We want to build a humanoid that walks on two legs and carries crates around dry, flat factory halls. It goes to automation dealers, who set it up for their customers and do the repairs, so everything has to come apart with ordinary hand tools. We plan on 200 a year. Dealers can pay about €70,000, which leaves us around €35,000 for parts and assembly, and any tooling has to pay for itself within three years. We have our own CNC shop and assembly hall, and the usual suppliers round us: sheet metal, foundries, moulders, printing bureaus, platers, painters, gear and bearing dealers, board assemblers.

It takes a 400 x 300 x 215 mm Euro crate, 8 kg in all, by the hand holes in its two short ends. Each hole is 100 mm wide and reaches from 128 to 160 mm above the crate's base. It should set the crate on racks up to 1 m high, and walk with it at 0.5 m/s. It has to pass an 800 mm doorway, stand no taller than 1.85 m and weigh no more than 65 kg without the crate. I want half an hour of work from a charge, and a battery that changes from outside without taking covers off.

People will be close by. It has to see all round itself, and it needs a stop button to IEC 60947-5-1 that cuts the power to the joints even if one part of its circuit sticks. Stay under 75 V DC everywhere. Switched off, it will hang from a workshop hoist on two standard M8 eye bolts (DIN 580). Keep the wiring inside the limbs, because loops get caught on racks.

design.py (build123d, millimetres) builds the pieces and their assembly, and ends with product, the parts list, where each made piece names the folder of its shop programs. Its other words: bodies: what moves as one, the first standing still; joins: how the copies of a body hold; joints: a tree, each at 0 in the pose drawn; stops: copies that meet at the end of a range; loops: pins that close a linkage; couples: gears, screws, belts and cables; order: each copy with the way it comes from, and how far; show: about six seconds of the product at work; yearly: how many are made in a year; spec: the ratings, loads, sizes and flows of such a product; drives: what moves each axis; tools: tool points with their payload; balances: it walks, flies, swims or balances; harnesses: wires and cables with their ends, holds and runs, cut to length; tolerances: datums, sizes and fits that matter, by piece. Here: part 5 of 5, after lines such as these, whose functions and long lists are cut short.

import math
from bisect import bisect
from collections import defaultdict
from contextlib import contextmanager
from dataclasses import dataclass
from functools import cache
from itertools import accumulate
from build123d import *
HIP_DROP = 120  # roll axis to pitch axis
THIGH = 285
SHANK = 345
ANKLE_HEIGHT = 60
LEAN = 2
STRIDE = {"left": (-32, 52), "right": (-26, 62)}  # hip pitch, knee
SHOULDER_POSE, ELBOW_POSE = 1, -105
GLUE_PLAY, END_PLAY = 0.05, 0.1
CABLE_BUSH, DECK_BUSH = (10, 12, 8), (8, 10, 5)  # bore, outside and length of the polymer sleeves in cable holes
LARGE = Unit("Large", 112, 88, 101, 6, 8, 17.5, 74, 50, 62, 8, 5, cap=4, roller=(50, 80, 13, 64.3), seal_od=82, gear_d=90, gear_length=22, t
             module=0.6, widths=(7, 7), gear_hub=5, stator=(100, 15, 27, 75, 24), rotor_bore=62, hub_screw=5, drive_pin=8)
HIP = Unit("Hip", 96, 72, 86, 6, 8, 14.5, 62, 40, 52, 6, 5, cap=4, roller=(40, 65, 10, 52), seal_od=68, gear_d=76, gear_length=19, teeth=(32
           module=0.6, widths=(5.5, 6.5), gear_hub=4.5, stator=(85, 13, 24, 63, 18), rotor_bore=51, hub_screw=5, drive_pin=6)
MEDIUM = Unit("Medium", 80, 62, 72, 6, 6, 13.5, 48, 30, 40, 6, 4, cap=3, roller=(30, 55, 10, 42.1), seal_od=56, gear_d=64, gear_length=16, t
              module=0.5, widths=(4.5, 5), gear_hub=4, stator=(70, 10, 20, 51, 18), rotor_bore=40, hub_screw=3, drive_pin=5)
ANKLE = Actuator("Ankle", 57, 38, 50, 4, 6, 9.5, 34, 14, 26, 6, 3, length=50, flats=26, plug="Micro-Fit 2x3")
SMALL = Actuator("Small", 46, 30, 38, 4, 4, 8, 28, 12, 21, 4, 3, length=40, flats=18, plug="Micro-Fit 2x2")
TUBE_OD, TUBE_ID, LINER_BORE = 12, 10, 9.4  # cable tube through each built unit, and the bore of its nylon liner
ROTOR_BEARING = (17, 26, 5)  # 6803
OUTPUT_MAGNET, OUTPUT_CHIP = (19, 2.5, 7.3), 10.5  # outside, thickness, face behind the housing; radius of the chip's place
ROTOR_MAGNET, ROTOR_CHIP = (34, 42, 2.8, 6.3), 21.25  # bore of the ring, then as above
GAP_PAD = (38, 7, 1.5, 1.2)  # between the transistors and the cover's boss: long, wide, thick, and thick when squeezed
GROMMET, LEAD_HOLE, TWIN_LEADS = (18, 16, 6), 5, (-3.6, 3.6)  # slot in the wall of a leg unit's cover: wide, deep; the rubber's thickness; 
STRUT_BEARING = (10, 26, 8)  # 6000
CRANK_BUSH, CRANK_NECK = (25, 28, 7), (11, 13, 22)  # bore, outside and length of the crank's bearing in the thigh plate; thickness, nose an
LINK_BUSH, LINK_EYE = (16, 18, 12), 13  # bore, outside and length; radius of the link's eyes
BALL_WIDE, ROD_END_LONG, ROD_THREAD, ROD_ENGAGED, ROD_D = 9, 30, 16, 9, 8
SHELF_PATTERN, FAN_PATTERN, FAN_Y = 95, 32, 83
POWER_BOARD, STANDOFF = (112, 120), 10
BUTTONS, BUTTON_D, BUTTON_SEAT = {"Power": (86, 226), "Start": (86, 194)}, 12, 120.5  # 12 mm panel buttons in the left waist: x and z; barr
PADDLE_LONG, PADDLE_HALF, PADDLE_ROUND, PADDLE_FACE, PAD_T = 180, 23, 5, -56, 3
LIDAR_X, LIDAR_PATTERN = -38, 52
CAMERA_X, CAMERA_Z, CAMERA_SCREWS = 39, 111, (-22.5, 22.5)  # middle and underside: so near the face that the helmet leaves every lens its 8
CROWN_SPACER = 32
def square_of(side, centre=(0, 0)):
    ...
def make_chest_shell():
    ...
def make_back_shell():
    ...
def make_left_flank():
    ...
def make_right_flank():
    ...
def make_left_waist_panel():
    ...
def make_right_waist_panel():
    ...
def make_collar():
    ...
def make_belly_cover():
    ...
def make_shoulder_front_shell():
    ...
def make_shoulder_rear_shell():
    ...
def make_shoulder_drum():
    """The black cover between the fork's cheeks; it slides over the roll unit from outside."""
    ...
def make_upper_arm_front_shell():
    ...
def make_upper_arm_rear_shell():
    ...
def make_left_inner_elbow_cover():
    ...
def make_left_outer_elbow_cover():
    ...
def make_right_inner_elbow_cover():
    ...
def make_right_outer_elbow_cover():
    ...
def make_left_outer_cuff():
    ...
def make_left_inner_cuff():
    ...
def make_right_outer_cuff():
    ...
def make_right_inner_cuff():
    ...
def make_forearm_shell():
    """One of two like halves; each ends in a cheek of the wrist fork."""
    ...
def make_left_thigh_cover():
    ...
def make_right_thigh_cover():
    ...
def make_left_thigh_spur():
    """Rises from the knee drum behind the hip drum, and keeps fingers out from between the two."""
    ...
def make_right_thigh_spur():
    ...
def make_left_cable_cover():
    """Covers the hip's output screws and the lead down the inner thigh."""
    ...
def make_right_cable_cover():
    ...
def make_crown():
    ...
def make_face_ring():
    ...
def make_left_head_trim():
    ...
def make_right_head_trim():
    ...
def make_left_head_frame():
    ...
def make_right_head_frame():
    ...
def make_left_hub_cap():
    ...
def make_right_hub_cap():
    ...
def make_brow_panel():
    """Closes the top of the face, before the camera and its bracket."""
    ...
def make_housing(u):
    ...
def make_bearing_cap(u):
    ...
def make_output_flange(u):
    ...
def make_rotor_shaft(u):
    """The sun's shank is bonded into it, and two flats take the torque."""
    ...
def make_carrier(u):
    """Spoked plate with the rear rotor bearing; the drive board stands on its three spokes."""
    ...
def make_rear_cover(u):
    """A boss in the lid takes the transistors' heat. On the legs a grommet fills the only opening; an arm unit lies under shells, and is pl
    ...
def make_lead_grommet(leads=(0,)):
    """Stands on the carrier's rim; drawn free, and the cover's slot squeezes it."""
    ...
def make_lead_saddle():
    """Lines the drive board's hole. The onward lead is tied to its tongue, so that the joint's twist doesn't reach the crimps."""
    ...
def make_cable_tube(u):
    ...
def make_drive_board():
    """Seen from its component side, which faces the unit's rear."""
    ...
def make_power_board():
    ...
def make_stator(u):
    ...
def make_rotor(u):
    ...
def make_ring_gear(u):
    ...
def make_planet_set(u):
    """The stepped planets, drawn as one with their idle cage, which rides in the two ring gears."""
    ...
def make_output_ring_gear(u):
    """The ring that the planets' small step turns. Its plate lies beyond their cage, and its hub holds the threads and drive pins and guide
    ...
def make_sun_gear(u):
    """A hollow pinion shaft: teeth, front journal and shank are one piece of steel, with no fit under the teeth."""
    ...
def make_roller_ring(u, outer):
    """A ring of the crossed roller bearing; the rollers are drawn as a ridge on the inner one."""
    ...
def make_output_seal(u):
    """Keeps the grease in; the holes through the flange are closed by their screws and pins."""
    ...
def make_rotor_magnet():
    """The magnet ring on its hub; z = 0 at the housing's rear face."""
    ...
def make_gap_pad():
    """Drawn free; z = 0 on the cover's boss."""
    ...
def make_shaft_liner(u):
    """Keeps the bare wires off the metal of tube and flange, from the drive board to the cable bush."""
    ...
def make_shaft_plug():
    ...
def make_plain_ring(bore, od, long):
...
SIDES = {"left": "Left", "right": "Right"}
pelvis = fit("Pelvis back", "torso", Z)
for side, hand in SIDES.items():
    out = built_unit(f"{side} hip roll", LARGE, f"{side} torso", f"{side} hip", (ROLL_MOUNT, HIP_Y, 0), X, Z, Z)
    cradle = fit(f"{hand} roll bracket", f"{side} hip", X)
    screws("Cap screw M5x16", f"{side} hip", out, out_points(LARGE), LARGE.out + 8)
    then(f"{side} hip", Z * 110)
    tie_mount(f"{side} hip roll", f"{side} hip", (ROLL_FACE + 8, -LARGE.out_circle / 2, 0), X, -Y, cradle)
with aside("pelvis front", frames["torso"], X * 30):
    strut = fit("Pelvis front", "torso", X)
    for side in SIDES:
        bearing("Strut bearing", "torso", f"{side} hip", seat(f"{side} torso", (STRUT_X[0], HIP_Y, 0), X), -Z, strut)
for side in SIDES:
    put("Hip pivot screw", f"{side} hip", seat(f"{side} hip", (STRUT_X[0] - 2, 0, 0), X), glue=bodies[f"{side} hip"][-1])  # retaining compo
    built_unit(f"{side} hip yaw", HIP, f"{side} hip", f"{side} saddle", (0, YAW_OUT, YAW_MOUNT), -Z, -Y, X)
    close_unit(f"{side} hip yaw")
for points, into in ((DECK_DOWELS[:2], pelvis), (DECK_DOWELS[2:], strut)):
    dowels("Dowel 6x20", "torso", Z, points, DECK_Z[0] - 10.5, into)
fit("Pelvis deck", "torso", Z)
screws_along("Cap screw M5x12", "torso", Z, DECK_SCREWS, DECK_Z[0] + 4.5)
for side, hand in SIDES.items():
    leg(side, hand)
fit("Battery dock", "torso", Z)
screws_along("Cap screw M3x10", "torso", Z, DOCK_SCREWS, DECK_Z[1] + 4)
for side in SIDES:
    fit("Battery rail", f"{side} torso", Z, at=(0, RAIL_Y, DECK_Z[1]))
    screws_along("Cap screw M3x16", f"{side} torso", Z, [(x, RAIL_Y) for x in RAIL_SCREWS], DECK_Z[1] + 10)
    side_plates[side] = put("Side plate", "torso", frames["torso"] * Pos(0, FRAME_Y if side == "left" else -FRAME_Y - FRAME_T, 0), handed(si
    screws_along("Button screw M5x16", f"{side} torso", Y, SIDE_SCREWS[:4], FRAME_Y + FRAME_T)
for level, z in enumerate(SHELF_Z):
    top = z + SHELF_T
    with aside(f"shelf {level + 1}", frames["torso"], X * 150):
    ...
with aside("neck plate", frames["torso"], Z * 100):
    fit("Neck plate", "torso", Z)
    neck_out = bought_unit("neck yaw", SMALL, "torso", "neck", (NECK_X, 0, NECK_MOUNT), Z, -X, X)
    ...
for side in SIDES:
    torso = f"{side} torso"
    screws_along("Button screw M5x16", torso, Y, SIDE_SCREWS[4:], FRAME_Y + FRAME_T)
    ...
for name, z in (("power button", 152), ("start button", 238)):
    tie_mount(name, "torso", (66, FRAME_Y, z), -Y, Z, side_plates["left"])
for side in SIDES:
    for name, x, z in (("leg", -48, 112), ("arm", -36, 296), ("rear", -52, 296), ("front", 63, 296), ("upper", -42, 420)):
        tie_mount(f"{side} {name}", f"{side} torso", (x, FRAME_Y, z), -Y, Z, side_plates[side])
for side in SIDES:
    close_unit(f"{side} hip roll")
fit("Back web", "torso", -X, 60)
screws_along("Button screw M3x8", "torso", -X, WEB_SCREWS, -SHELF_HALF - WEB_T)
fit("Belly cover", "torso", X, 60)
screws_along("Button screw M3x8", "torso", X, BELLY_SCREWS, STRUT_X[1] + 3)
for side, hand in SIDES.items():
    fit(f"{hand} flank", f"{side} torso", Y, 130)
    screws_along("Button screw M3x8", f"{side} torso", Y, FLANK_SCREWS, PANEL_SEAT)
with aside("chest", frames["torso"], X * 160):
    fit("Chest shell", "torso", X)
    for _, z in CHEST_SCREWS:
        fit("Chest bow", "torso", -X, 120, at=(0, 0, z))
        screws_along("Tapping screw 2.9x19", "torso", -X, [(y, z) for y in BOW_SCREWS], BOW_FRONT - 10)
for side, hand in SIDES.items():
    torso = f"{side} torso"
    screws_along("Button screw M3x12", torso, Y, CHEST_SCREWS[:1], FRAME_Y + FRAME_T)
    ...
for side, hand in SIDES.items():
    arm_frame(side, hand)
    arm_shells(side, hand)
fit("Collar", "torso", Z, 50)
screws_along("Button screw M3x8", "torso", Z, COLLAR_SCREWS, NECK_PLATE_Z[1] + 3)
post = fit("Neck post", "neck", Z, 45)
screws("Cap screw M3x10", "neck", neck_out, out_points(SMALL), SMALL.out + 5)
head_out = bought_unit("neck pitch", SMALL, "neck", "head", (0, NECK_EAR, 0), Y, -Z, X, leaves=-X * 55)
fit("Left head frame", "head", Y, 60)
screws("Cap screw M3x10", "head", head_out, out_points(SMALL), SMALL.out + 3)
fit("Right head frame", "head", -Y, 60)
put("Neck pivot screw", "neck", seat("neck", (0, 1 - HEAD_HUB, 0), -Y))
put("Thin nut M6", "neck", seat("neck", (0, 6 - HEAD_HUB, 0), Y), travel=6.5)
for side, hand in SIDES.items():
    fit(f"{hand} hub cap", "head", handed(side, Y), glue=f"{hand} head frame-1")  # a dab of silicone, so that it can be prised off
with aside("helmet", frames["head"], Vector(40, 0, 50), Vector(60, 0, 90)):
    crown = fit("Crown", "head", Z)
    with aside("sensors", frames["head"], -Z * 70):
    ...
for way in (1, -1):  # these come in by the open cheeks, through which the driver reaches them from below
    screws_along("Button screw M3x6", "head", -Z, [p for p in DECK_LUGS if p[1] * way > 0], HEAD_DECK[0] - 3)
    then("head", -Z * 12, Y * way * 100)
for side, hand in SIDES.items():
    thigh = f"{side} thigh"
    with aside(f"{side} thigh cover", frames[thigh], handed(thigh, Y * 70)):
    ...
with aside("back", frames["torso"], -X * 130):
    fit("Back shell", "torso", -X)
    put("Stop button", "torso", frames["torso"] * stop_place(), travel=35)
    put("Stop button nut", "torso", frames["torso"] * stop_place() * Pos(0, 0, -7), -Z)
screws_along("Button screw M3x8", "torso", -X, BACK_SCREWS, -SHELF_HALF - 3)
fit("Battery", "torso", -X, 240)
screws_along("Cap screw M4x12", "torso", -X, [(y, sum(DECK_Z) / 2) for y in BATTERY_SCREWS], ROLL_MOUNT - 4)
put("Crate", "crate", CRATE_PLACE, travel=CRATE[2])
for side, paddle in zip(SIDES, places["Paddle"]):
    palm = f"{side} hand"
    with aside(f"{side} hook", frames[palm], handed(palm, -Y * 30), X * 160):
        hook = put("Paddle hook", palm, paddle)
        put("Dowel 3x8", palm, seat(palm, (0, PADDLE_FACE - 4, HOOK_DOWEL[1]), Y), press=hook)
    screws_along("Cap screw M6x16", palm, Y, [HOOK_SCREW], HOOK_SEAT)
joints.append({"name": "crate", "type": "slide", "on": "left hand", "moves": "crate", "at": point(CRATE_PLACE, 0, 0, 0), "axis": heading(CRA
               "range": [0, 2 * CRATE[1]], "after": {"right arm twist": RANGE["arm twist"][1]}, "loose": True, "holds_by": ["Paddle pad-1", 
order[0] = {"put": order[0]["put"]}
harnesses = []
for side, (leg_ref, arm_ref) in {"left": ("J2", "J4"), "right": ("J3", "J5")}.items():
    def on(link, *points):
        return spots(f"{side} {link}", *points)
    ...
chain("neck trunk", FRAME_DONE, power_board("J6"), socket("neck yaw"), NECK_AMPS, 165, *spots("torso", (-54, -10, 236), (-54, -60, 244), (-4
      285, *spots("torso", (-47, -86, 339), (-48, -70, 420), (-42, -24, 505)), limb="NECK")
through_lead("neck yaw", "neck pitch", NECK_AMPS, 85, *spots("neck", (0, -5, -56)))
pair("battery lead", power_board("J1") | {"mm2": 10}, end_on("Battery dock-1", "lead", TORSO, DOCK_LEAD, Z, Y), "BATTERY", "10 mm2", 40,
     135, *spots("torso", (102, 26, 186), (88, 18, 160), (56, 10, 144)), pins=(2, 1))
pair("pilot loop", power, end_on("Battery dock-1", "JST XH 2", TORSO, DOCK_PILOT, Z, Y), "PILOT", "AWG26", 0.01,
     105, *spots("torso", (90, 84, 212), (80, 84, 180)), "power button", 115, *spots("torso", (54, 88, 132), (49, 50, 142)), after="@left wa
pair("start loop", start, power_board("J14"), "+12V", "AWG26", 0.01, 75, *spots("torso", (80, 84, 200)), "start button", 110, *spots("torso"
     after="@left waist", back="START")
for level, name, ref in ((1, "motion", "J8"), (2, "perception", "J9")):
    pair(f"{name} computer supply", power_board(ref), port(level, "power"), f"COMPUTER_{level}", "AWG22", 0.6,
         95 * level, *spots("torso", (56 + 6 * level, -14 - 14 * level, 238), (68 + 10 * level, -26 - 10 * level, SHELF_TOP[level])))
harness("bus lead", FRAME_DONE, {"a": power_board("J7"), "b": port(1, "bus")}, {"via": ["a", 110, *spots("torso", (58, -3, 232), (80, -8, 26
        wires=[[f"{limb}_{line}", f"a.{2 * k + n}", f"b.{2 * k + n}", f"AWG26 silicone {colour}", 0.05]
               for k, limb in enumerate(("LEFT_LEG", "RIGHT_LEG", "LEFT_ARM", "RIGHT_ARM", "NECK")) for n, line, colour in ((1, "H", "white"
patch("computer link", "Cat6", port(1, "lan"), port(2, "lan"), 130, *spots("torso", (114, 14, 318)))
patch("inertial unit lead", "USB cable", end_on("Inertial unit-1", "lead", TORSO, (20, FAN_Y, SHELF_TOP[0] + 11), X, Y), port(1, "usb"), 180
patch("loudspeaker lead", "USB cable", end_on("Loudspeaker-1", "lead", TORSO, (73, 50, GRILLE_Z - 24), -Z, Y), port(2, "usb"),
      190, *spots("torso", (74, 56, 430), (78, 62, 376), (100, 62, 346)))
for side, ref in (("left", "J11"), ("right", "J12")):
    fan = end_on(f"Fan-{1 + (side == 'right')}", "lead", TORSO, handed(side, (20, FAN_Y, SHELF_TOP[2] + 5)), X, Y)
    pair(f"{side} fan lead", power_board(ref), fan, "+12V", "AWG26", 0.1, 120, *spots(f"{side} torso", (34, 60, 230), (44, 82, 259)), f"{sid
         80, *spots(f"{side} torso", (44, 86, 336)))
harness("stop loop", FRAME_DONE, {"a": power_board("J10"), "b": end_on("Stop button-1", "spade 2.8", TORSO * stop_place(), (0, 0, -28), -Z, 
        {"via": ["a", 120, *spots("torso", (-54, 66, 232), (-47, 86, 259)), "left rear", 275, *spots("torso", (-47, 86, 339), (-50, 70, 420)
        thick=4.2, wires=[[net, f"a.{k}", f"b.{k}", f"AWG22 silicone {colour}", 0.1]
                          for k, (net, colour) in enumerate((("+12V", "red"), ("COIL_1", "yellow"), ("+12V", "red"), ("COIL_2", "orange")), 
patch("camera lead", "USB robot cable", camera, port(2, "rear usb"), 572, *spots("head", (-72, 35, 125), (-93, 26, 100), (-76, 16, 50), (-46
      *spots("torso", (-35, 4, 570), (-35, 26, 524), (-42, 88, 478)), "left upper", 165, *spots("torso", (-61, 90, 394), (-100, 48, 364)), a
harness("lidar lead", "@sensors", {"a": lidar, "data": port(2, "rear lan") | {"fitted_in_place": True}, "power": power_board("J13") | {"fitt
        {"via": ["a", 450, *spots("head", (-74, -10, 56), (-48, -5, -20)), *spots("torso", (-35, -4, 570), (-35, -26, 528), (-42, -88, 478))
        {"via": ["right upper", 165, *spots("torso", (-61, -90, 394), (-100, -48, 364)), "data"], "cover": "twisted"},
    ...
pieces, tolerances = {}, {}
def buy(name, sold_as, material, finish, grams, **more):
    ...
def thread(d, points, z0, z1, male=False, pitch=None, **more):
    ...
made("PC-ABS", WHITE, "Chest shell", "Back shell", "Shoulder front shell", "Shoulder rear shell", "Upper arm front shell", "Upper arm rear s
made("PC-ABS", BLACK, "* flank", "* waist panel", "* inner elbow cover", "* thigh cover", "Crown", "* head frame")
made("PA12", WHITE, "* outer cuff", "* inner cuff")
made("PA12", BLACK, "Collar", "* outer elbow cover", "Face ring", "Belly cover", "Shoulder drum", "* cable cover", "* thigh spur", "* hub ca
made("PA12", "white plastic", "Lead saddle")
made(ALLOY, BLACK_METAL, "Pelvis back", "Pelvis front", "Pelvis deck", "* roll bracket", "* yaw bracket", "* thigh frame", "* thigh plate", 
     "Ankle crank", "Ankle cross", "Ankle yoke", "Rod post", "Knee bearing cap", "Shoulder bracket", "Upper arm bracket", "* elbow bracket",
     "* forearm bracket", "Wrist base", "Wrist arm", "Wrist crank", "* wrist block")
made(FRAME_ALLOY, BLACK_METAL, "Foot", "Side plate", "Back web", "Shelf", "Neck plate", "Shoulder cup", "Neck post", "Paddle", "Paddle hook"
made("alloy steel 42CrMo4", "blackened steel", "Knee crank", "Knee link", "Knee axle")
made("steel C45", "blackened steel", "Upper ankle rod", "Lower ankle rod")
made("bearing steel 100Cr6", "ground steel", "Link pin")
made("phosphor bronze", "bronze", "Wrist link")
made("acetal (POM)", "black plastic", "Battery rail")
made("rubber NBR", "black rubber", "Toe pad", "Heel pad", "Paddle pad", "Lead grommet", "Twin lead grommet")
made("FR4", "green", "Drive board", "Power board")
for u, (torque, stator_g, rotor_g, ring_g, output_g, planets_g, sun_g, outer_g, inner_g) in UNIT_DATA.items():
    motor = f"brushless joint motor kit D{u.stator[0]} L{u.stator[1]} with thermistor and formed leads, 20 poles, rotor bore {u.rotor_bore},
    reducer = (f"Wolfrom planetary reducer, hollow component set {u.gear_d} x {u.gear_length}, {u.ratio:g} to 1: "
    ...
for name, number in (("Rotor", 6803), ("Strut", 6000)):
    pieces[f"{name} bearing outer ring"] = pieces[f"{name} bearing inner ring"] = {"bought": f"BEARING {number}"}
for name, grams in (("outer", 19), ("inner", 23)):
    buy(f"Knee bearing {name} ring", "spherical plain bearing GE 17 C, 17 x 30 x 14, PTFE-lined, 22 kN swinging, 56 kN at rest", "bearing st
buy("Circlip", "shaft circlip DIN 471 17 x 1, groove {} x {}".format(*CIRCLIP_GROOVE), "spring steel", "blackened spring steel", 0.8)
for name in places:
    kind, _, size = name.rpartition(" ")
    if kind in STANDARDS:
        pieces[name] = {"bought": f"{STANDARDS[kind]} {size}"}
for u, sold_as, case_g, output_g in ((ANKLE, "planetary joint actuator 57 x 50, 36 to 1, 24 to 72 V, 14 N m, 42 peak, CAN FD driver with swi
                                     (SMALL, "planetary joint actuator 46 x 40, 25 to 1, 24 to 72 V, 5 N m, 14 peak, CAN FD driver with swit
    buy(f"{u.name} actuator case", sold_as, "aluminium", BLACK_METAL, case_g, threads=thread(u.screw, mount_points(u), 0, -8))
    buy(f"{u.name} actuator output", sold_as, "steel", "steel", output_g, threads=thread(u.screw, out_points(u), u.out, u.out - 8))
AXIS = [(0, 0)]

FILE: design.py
for name, sold_as, d, long, grams in (("Hip pivot", "10 x 10, M8, ISO 7379", 8, 13, 20), ("Roll pivot", "8 x 10, M6, ISO 7379", 6, 11, 11), ("Neck pivot", "8 x 10, M6, ISO 7379", 6, 11, 11),
                                      ("Wrist link", "5 x 4, M4, low head", 4, 4, 2.3)):
    buy(f"{name} screw", f"shoulder screw {sold_as}, 12.9", "alloy steel 12.9", "blackened steel", grams, threads=thread(d, AXIS, 0, -long, male=True))
for name, size, grams in (("Pitch", "10 x 12 x 7, flange 18", 2.8), ("Roll", "8 x 10 x 9.5, flange 15", 2.8), ("Pivot", "6 x 8 x 6, flange 12", 1.4)):
    buy(f"{name} bush", f"flanged composite bush {size}", "mild steel strip with sintered bronze and PTFE lining", "tin-plated steel", grams)
for name, size in (("Cable", CABLE_BUSH), ("Deck", DECK_BUSH)):
    buy(f"{name} bush", "polymer sleeve bush {} x {} x {}".format(*size), "PA6", "black plastic", 0.3)
for name, size, rating, grams in (("Link", LINK_BUSH, "26 kN swinging, 48 kN at rest", 4.6), ("Crank", CRANK_BUSH, "24 kN swinging, 43 kN at rest", 6.3)):
    buy(f"{name} bush", "wrapped composite bush {} x {} x {}, {}".format(*size, rating), "mild steel strip with sintered bronze and PTFE lining", "tin-plated steel", grams)
buy("Gap pad", "insulating thermal gap pad {} x {} x {}, 3 W/m K, tacky on one side".format(*GAP_PAD), "silicone", "grey rubber", 1.1)
buy("Shaft plug", f"push-in blanking plug for a {CABLE_BUSH[1]} bore", "PE", "black plastic", 0.3)
# The ankle rolls 15 degrees, and a plain rod end tilts 13: these have its outer sizes and a narrower race
for name, way in (("Rod end", "right"), ("Left-hand rod end", "left")):
    sold_as = f"wide-angle female rod end M6, {way}-hand, bore 6, 6.8 kN, tilts 17 degrees"
    buy(f"{name} eye", sold_as, "zinc steel", "blackened steel", 19.6, threads=thread(6, AXIS, -ROD_END_LONG, 12 - ROD_END_LONG, hand=way))
    buy(f"{name} ball", sold_as, "bearing steel", "chrome", 5.4)
buy("Left-hand lock nut", "thin hexagon nut M6, left-hand", "steel", "zinc steel", 1.4, threads=thread(6, AXIS, 0, 3, hand="left"))
buy("Rotor magnet", "encoder ring magnet {} x {} x {}, 20 poles on its face, on an aluminium hub with a 17 bore".format(*ROTOR_MAGNET), "neodymium", "nickel", 12)
buy("Output magnet", "encoder ring magnet {} x {} x {}, diametral".format(TUBE_OD, *OUTPUT_MAGNET), "neodymium", "nickel", 3.2)
buy("Standoff", f"brass board pillar, {STANDOFF} long, tapped M3 right through", "brass", "brass", 1.8, threads=thread(3, AXIS, 0, STANDOFF))
buy("Battery", "lithium-ion battery pack 15S2P in a closed case, 55.5 V 6 Ah, 60 A peak, with protection board, fuse, thermistor and a precharging output switch on pilot contacts",
    "PC-ABS", "black plastic", 2400)
buy("Crown spacer", f"plain spacer sleeve 3.2 x 6 x {CROWN_SPACER}", "PA6", "black plastic", 0.7)
buy("Battery dock", "blind-mate battery connector, 2 poles and 2 pilot contacts that make last, 100 V 60 A, with leads", "PA6-GF30", "black plastic", 60)
buy("Tie mount", "adhesive mount for cable ties, 12.5 square", "PA6", "black plastic", 0.3)
buy("Motion computer", "fanless industrial computer, 18 to 75 V, 30 W, with five CAN FD ports", "aluminium", "dark grey paint", 550, threads=thread(3, square_of(SHELF_PATTERN), 0, 8))
buy("Perception computer", "fanless GPU computer, 18 to 75 V, 30 W, with radio", "aluminium", "aluminium", 550, threads=thread(3, square_of(SHELF_PATTERN), 0, 8))
buy("Fan", "axial fan 40 x 40 x 10, 12 V 1 W, 11 m3/h", "PBT", "black plastic", 14)
buy("Inertial unit", "inertial measurement unit, USB 5 V", "aluminium", "red paint", 40)
buy("Loudspeaker", "boxed loudspeaker and microphone array, USB 5 V 3 W", "ABS", "black plastic", 130)
buy("Stop button", "latching mushroom stop switch for a 16 mm hole, twist release, 2 NC, 2.8 tabs", "PA6", "black plastic", 16, threads=thread(16, AXIS, -0.5, -9.5, male=True, pitch=1))
buy("Stop button nut", "panel nut M16 x 1", "PA6", "grey plastic", 1.5, threads=thread(16, AXIS, 0, 4, pitch=1))
for name, action in zip(BUTTONS, ("latching", "momentary")):
    buy(f"{name} button", f"panel push button 12 mm, {action}, flush, 2 A, with leads", "stainless steel", "steel", 8, threads=thread(BUTTON_D, AXIS, -0.5, -11.5, male=True, pitch=0.75))
buy("Button nut", "panel nut M12 x 0.75", "brass", "nickel", 1, threads=thread(BUTTON_D, AXIS, 0, 2, pitch=0.75))
buy("Lidar", "360 degree dome lidar 65 x 65, 12 V 6.5 W", "aluminium", "dark grey paint", 265, threads=thread(3, square_of(LIDAR_PATTERN), 0, 7))
buy("Depth camera", "stereo depth camera 90 x 25 x 25, USB 5 V", "aluminium", "black plastic", 72, threads=thread(3, [(0, y) for y in CAMERA_SCREWS], 0, 7))
buy("Crate", "Euro crate 400 x 300 with hand holes", "PP", "#1f8a4c plastic", 1300, prop=True)


def stride(side, ahead, lift, sway=0.0, turn=0.0):
    """A leg's joints for a level foot this far ahead of the hip and above the floor; sway and turn in degrees."""
    drop = STANCE - HIP_DROP - ANKLE_HEIGHT - lift
    reach = math.hypot(ahead, drop)
    bent = 180 - math.degrees(math.acos((THIGH**2 + SHANK**2 - reach**2) / (2 * THIGH * SHANK)))
    swung = -LEAN - math.degrees(math.atan2(ahead, drop) + math.acos((THIGH**2 + reach**2 - SHANK**2) / (2 * THIGH * reach)))
    swung, bent = swung - STRIDE[side][0], bent - STRIDE[side][1]
    moves = {"hip roll": sway, "hip yaw": turn, "hip pitch": swung, "knee": bent, "ankle pitch": -swung - bent, "ankle roll": -sway}
    return {f"{side} {name}": round(value, 1) for name, value in moves.items()}


def carry(pitch, elbow, roll=0.0, twist=0.0):
    """Both arms move alike; forearms and wrists keep the paddles parallel and the crate level."""
    forearm = Rot(0, SHOULDER_POSE + pitch, 0) * Rot(roll, 0, 0) * Rot(0, 0, twist) * Rot(0, ELBOW_POSE + elbow, 0)
    (_, _, xz), (yx, yy, yz), (_, _, zz) = (heading(forearm.inverse() * Rot(0, SHOULDER_POSE + ELBOW_POSE, 0), way) for way in (X, Y, Z))
    alike = {"shoulder pitch": pitch, "elbow": elbow, "wrist 2": math.degrees(math.atan2(-xz, zz))}
    opposed = {"shoulder roll": roll, "arm twist": twist, "forearm twist": math.degrees(math.atan2(-yx, yy)), "wrist 1": math.degrees(math.asin(yz))}
    return {f"{side} {name}": round(-value if side == "right" and name in opposed else value, 2) for side in SIDES for name, value in (alike | opposed).items()}


def look(yaw, pitch):
    return {"neck yaw": yaw, "neck pitch": pitch}


def copies(name, piece):
    return [place * piece for place in places[name]]


if __name__ == "__main__":
    assembly = Compound(children=[
        *copies("Pelvis back", make_pelvis_back()),  # Pelvis back
        *copies("Large housing", make_housing(LARGE)),  # Large housing
        *copies("Rotor bearing outer ring", make_ball_race(ROTOR_BEARING, outer=True)),  # Rotor bearing outer ring
        *copies("Rotor bearing inner ring", make_ball_race(ROTOR_BEARING, outer=False)),  # Rotor bearing inner ring
        *copies("Large rotor shaft", make_rotor_shaft(LARGE)),  # Large rotor shaft
        *copies("Large rotor", make_rotor(LARGE)),  # Large rotor
        *copies("Large stator", make_stator(LARGE)),  # Large stator
        *copies("Large carrier", make_carrier(LARGE)),  # Large carrier
        *copies("Large ring gear", make_ring_gear(LARGE)),  # Large ring gear
        *copies("Large output ring gear", make_output_ring_gear(LARGE)),  # Large output ring gear
        *copies("Large sun gear", make_sun_gear(LARGE)),  # Large sun gear
        *copies("Large planet set", make_planet_set(LARGE)),  # Large planet set
        *copies("Large bearing cap", make_bearing_cap(LARGE)),  # Large bearing cap
        *copies("Large roller bearing outer ring", make_roller_ring(LARGE, outer=True)),  # Large roller bearing outer ring
        *copies("Large roller bearing inner ring", make_roller_ring(LARGE, outer=False)),  # Large roller bearing inner ring
        *copies("Large output seal", make_output_seal(LARGE)),  # Large output seal
        *copies("Countersunk screw M3x8", make_screw("ISO10642", 3, 8)),  # Countersunk screw M3x8
        *copies("Large output flange", make_output_flange(LARGE)),  # Large output flange
        *copies("Large cable tube", make_cable_tube(LARGE)),  # Large cable tube
        *copies("Large shaft liner", make_shaft_liner(LARGE)),  # Large shaft liner
        *copies("Dowel 3x8", make_dowel(3, 8)),  # Dowel 3x8
        *copies("Cable bush", make_sleeve(CABLE_BUSH)),  # Cable bush
        *copies("Cap screw M5x20", make_screw("ISO4762", 5, 20)),  # Cap screw M5x20
        *copies("Rotor magnet", make_rotor_magnet()),  # Rotor magnet
        *copies("Output magnet", make_plain_ring(TUBE_OD + GLUE_PLAY, *OUTPUT_MAGNET[:2])),  # Output magnet
        *copies("Drive board", make_drive_board()),  # Drive board
        *copies("Lead saddle", make_lead_saddle()),  # Lead saddle
        *copies("Lead grommet", make_lead_grommet()),  # Lead grommet
        *copies("Twin lead grommet", make_lead_grommet(TWIN_LEADS)),  # Twin lead grommet
        *copies("Shaft plug", make_shaft_plug()),  # Shaft plug
        *copies("Gap pad", make_gap_pad()),  # Gap pad
        *copies("Button screw M2.5x6", make_screw("ISO7380", 2.5, 6)),  # Button screw M2.5x6
        *copies("Large rear cover", make_rear_cover(LARGE)),  # Large rear cover
        *copies("Button screw M2.5x30", make_screw("ISO7380", 2.5, 30)),  # Button screw M2.5x30
        *copies("Left roll bracket", make_left_roll_bracket()),  # Left roll bracket
        *copies("Cap screw M5x16", make_screw("ISO4762", 5, 16)),  # Cap screw M5x16
        *copies("Right roll bracket", make_right_roll_bracket()),  # Right roll bracket
        *copies("Pelvis front", make_pelvis_front()),  # Pelvis front
        *copies("Strut bearing outer ring", make_ball_race(STRUT_BEARING, outer=True)),  # Strut bearing outer ring
        *copies("Strut bearing inner ring", make_ball_race(STRUT_BEARING, outer=False)),  # Strut bearing inner ring
        *copies("Hip pivot screw", make_shoulder_screw(9.97, 10, 8, 13, 16, 7)),  # Hip pivot screw
        *copies("Medium housing", make_housing(MEDIUM)),  # Medium housing
        *copies("Medium rotor shaft", make_rotor_shaft(MEDIUM)),  # Medium rotor shaft
        *copies("Medium rotor", make_rotor(MEDIUM)),  # Medium rotor
        *copies("Medium stator", make_stator(MEDIUM)),  # Medium stator
        *copies("Medium carrier", make_carrier(MEDIUM)),  # Medium carrier
        *copies("Medium ring gear", make_ring_gear(MEDIUM)),  # Medium ring gear
        *copies("Medium output ring gear", make_output_ring_gear(MEDIUM)),  # Medium output ring gear
        *copies("Medium sun gear", make_sun_gear(MEDIUM)),  # Medium sun gear
        *copies("Medium planet set", make_planet_set(MEDIUM)),  # Medium planet set
        *copies("Medium bearing cap", make_bearing_cap(MEDIUM)),  # Medium bearing cap
        *copies("Medium roller bearing outer ring", make_roller_ring(MEDIUM, outer=True)),  # Medium roller bearing outer ring
        *copies("Medium roller bearing inner ring", make_roller_ring(MEDIUM, outer=False)),  # Medium roller bearing inner ring
        *copies("Medium output seal", make_output_seal(MEDIUM)),  # Medium output seal
        *copies("Medium output flange", make_output_flange(MEDIUM)),  # Medium output flange
        *copies("Medium cable tube", make_cable_tube(MEDIUM)),  # Medium cable tube
        *copies("Medium shaft liner", make_shaft_liner(MEDIUM)),  # Medium shaft liner
        *copies("Medium rear cover", make_rear_cover(MEDIUM)),  # Medium rear cover
        *copies("Cap screw M4x16", make_screw("ISO4762", 4, 16)),  # Cap screw M4x16
        *copies("Pelvis deck", make_pelvis_deck()),  # Pelvis deck
        *copies("Cap screw M5x12", make_screw("ISO4762", 5, 12)),  # Cap screw M5x12
        *copies("Left yaw bracket", make_left_yaw_bracket()),  # Left yaw bracket
        *copies("Hip housing", make_housing(HIP)),  # Hip housing
        *copies("Hip rotor shaft", make_rotor_shaft(HIP)),  # Hip rotor shaft
        *copies("Hip rotor", make_rotor(HIP)),  # Hip rotor
        *copies("Hip stator", make_stator(HIP)),  # Hip stator
        *copies("Hip carrier", make_carrier(HIP)),  # Hip carrier
        *copies("Hip ring gear", make_ring_gear(HIP)),  # Hip ring gear
        *copies("Hip output ring gear", make_output_ring_gear(HIP)),  # Hip output ring gear
        *copies("Hip sun gear", make_sun_gear(HIP)),  # Hip sun gear
        *copies("Hip planet set", make_planet_set(HIP)),  # Hip planet set
        *copies("Hip bearing cap", make_bearing_cap(HIP)),  # Hip bearing cap
        *copies("Hip roller bearing outer ring", make_roller_ring(HIP, outer=True)),  # Hip roller bearing outer ring
        *copies("Hip roller bearing inner ring", make_roller_ring(HIP, outer=False)),  # Hip roller bearing inner ring
        *copies("Hip output seal", make_output_seal(HIP)),  # Hip output seal
        *copies("Hip output flange", make_output_flange(HIP)),  # Hip output flange
        *copies("Hip cable tube", make_cable_tube(HIP)),  # Hip cable tube
        *copies("Hip shaft liner", make_shaft_liner(HIP)),  # Hip shaft liner
        *copies("Hip rear cover", make_rear_cover(HIP)),  # Hip rear cover
        *copies("Left thigh frame", make_left_thigh_frame()),  # Left thigh frame
        *copies("Tie mount", make_tie_mount()),  # Tie mount
        *copies("Knee crank", make_knee_crank()),  # Knee crank
        *copies("Left shank", make_left_shank()),  # Left shank
        *copies("Knee bearing outer ring", make_knee_race()),  # Knee bearing outer ring
        *copies("Knee bearing inner ring", make_knee_ball()),  # Knee bearing inner ring
        *copies("Ankle actuator case", make_actuator_case(ANKLE)),  # Ankle actuator case
        *copies("Ankle actuator output", make_actuator_output(ANKLE)),  # Ankle actuator output
        *copies("Cap screw M3x10", make_screw("ISO4762", 3, 10)),  # Cap screw M3x10
        *copies("Cap screw M3x12", make_screw("ISO4762", 3, 12)),  # Cap screw M3x12
        *copies("Ankle crank", make_ankle_crank()),  # Ankle crank
        *copies("Ankle cross", make_ankle_cross()),  # Ankle cross
        *copies("Pitch bush", make_bush(10, 7, 18)),  # Pitch bush
        *copies("Ankle yoke", make_ankle_yoke()),  # Ankle yoke
        *copies("Roll bush", make_bush(8, 9.5, 15)),  # Roll bush
        *copies("Foot", make_foot()),  # Foot
        *copies("Toe pad", make_toe_pad()),  # Toe pad
        *copies("Heel pad", make_heel_pad()),  # Heel pad
        *copies("Roll pivot screw", make_shoulder_screw(7.97, 10, 6, 11, 13, 5.5)),  # Roll pivot screw
        *copies("Rod post", make_rod_post()),  # Rod post
        *copies("Dowel 10x40", make_dowel(10, 40)),  # Dowel 10x40
        *copies("Upper ankle rod", make_ankle_rod("upper")),  # Upper ankle rod
        *copies("Rod end eye", make_rod_end_eye()),  # Rod end eye
        *copies("Rod end ball", make_rod_end_ball()),  # Rod end ball
        *copies("Left-hand lock nut", make_thin_nut()),  # Left-hand lock nut
        *copies("Left-hand rod end eye", make_rod_end_eye()),  # Left-hand rod end eye
        *copies("Left-hand rod end ball", make_rod_end_ball()),  # Left-hand rod end ball
        *copies("Cap screw M6x16", make_screw("ISO4762", 6, 16)),  # Cap screw M6x16
        *copies("Lower ankle rod", make_ankle_rod("lower")),  # Lower ankle rod
        *copies("Knee link", make_knee_link()),  # Knee link
        *copies("Link bush", make_wrapped_bush(LINK_BUSH)),  # Link bush
        *copies("Crank bush", make_wrapped_bush(CRANK_BUSH)),  # Crank bush
        *copies("Link pin", make_link_pin()),  # Link pin
        *copies("Left thigh plate", make_left_thigh_plate()),  # Left thigh plate
        *copies("Right thigh plate", make_right_thigh_plate()),  # Right thigh plate
        *copies("Button screw M5x16", make_screw("ISO7380", 5, 16)),  # Button screw M5x16
        *copies("Knee axle", make_knee_axle()),  # Knee axle
        *copies("Knee bearing cap", make_knee_cap()),  # Knee bearing cap
        *copies("Button screw M3x10", make_screw("ISO7380", 3, 10)),  # Button screw M3x10
        *copies("Circlip", make_circlip()),  # Circlip
        *copies("Right yaw bracket", make_right_yaw_bracket()),  # Right yaw bracket
        *copies("Right thigh frame", make_right_thigh_frame()),  # Right thigh frame
        *copies("Right shank", make_right_shank()),  # Right shank
        *copies("Battery dock", make_battery_dock()),  # Battery dock
        *copies("Battery rail", make_battery_rail()),  # Battery rail
        *copies("Cap screw M3x16", make_screw("ISO4762", 3, 16)),  # Cap screw M3x16
        *copies("Side plate", make_side_plate()),  # Side plate
        *copies("Shelf", make_shelf()),  # Shelf
        *copies("Back web", make_back_web()),  # Back web
        *copies("Standoff", make_standoff()),  # Standoff
        *copies("Power board", make_power_board()),  # Power board
        *copies("Button screw M3x6", make_screw("ISO7380", 3, 6)),  # Button screw M3x6
        *copies("Inertial unit", make_inertial_unit()),  # Inertial unit
        *copies("Button screw M3x12", make_screw("ISO7380", 3, 12)),  # Button screw M3x12
        *copies("Button screw M3x16", make_screw("ISO7380", 3, 16)),  # Button screw M3x16
        *copies("Motion computer", make_computer()),  # Motion computer
        *copies("Perception computer", make_computer()),  # Perception computer
        *copies("Fan", make_fan()),  # Fan
        *copies("Neck plate", make_neck_plate()),  # Neck plate
        *copies("Lifting post", make_lifting_post()),  # Lifting post
        *copies("Cap screw M8x25", make_screw("ISO4762", 8, 25)),  # Cap screw M8x25
        *copies("Small actuator case", make_actuator_case(SMALL)),  # Small actuator case
        *copies("Small actuator output", make_actuator_output(SMALL)),  # Small actuator output
        *copies("Loudspeaker", make_loudspeaker()),  # Loudspeaker
        *copies("Shoulder cup", make_shoulder_cup()),  # Shoulder cup
        *copies("Cap screw M4x10", make_screw("ISO4762", 4, 10)),  # Cap screw M4x10
        *copies("Belly cover", make_belly_cover()),  # Belly cover
        *copies("Button screw M3x8", make_screw("ISO7380", 3, 8)),  # Button screw M3x8
        *copies("Left flank", make_left_flank()),  # Left flank
        *copies("Right flank", make_right_flank()),  # Right flank
        *copies("Chest shell", make_chest_shell()),  # Chest shell
        *copies("Chest bow", make_chest_bow()),  # Chest bow
        *copies("Tapping screw 2.9x19", make_screw("TAPPING", 2.9, 19)),  # Tapping screw 2.9x19
        *copies("Left waist panel", make_left_waist_panel()),  # Left waist panel
        *copies("Power button", make_push_button()),  # Power button
        *copies("Start button", make_push_button()),  # Start button
        *copies("Button nut", make_button_nut()),  # Button nut
        *copies("Right waist panel", make_right_waist_panel()),  # Right waist panel
        *copies("Shoulder bracket", make_shoulder_bracket()),  # Shoulder bracket
        *copies("Cap screw M4x12", make_screw("ISO4762", 4, 12)),  # Cap screw M4x12
        *copies("Shoulder drum", make_shoulder_drum()),  # Shoulder drum
        *copies("Upper arm bracket", make_upper_arm_bracket()),  # Upper arm bracket
        *copies("Left elbow bracket", make_left_elbow_bracket()),  # Left elbow bracket
        *copies("Upper arm front shell", make_upper_arm_front_shell()),  # Upper arm front shell
        *copies("Left inner elbow cover", make_left_inner_elbow_cover()),  # Left inner elbow cover
        *copies("Left outer elbow cover", make_left_outer_elbow_cover()),  # Left outer elbow cover
        *copies("Upper arm rear shell", make_upper_arm_rear_shell()),  # Upper arm rear shell
        *copies("Countersunk screw M3x10", make_screw("ISO10642", 3, 10)),  # Countersunk screw M3x10
        *copies("Left forearm bracket", make_left_forearm_bracket()),  # Left forearm bracket
        *copies("Wrist base", make_wrist_base()),  # Wrist base
        *copies("Wrist crank", make_wrist_crank()),  # Wrist crank
        *copies("Left wrist block", make_left_wrist_block()),  # Left wrist block
        *copies("Dowel 6x20", make_dowel(6, 20)),  # Dowel 6x20
        *copies("Wrist arm", make_wrist_arm()),  # Wrist arm
        *copies("Pivot bush", make_bush(6, 6, 12)),  # Pivot bush
        *copies("Button screw M4x12", make_screw("ISO7380", 4, 12)),  # Button screw M4x12
        *copies("Wrist link", make_wrist_link()),  # Wrist link
        *copies("Wrist link screw", make_shoulder_screw(4.98, 4, 4, 4, 9, 3)),  # Wrist link screw
        *copies("Paddle", make_paddle()),  # Paddle
        *copies("Paddle pad", make_paddle_pad()),  # Paddle pad
        *copies("Shoulder front shell", make_shoulder_front_shell()),  # Shoulder front shell

        *copies("Shoulder rear shell", make_shoulder_rear_shell()),  # Shoulder rear shell
        *copies("Left outer cuff", make_left_outer_cuff()),  # Left outer cuff
        *copies("Left inner cuff", make_left_inner_cuff()),  # Left inner cuff
        *copies("Forearm shell", make_forearm_shell()),  # Forearm shell
        *copies("Right elbow bracket", make_right_elbow_bracket()),  # Right elbow bracket
        *copies("Right inner elbow cover", make_right_inner_elbow_cover()),  # Right inner elbow cover
        *copies("Right outer elbow cover", make_right_outer_elbow_cover()),  # Right outer elbow cover
        *copies("Right forearm bracket", make_right_forearm_bracket()),  # Right forearm bracket
        *copies("Right wrist block", make_right_wrist_block()),  # Right wrist block
        *copies("Right outer cuff", make_right_outer_cuff()),  # Right outer cuff
        *copies("Right inner cuff", make_right_inner_cuff()),  # Right inner cuff
        *copies("Collar", make_collar()),  # Collar
        *copies("Neck post", make_neck_post()),  # Neck post
        *copies("Left head frame", make_left_head_frame()),  # Left head frame
        *copies("Right head frame", make_right_head_frame()),  # Right head frame
        *copies("Neck pivot screw", make_shoulder_screw(7.97, 10, 6, 11, 13, 5.5)),  # Neck pivot screw
        *copies("Thin nut M6", make_thin_nut()),  # Thin nut M6
        *copies("Left hub cap", make_left_hub_cap()),  # Left hub cap
        *copies("Right hub cap", make_right_hub_cap()),  # Right hub cap
        *copies("Sensor deck", make_sensor_deck()),  # Sensor deck
        *copies("Camera bracket", make_camera_bracket()),  # Camera bracket
        *copies("Deck bush", make_sleeve(DECK_BUSH)),  # Deck bush
        *copies("Lidar", make_lidar()),  # Lidar
        *copies("Depth camera", make_depth_camera()),  # Depth camera
        *copies("Brow panel", make_brow_panel()),  # Brow panel
        *copies("Crown spacer", make_plain_ring(3.2, 6, CROWN_SPACER)),  # Crown spacer
        *copies("Crown", make_crown()),  # Crown
        *copies("Face ring", make_face_ring()),  # Face ring
        *copies("Left head trim", make_left_head_trim()),  # Left head trim
        *copies("Right head trim", make_right_head_trim()),  # Right head trim
        *copies("Tapping screw 2.9x45", make_screw("TAPPING", 2.9, 45)),  # Tapping screw 2.9x45
        *copies("Left thigh cover", make_left_thigh_cover()),  # Left thigh cover
        *copies("Left thigh spur", make_left_thigh_spur()),  # Left thigh spur
        *copies("Left cable cover", make_left_cable_cover()),  # Left cable cover
        *copies("Right thigh cover", make_right_thigh_cover()),  # Right thigh cover
        *copies("Right thigh spur", make_right_thigh_spur()),  # Right thigh spur
        *copies("Right cable cover", make_right_cable_cover()),  # Right cable cover
        *copies("Back shell", make_back_shell()),  # Back shell
        *copies("Stop button", make_stop_button()),  # Stop button
        *copies("Stop button nut", make_plain_ring(16, 20, 4)),  # Stop button nut
        *copies("Battery", make_battery()),  # Battery
        *copies("Crate", make_crate()),  # Crate
        *copies("Paddle hook", make_paddle_hook()),  # Paddle hook
    ])

product = {
    "name": "Crate-carrying biped humanoid",
    "yearly": 200,
    "pieces": pieces,
    "tolerances": tolerances,
    "bodies": dict(bodies),
    "joins": joins,
    "joints": joints,
    "stops": stops,
    "loops": loops,
    "couples": couples,
    "drives": drives,
    "harnesses": harnesses,
    "order": order,
    "balances": True,
    "tools": [{"on": f"Paddle-{k + 1}", "at": point(seat(f"{side} hand", (0, PADDLE_FACE, -PADDLE_LONG / 2)), 0, 0, 0), "payload_kg": 4} for k, side in enumerate(SIDES)],
    "spec": {"grams": 59500, "volts": 55.5},  # 63 V with a full pack
    "show": [
        {"move": stride("left", -60, 2) | stride("right", 30, 45) | look(25, 10), "seconds": 0.5},
        {"move": stride("left", -130, 2) | stride("right", 150, 2) | look(45, 15), "seconds": 0.5},
        {"move": stride("left", 20, 45) | stride("right", 20, 4) | look(0, 15), "seconds": 0.5},
        {"move": stride("left", 150, 2) | stride("right", -130, 4) | look(-45, 10), "seconds": 0.5},
        {"move": stride("left", 20, 4) | stride("right", 20, 45, 10, 18) | look(-20, 0), "seconds": 0.6},
        {"move": stride("left", 20, 45, 10, 18) | stride("right", 20, 4) | look(20, 0), "seconds": 0.6},
        {"move": stride("left", 20, 0.5) | stride("right", 20, 0.5) | look(0, 0), "seconds": 0.5},
        {"move": carry(-65, 45) | look(0, -15), "seconds": 1.2},
        {"move": carry(-65, 45, 8, -4) | look(15, -15), "seconds": 0.5},
        {"move": carry(-65, 45) | look(0, -15), "seconds": 0.5},
        {"move": carry(0, 0) | look(0, 0), "seconds": 1.1},
    ],
}
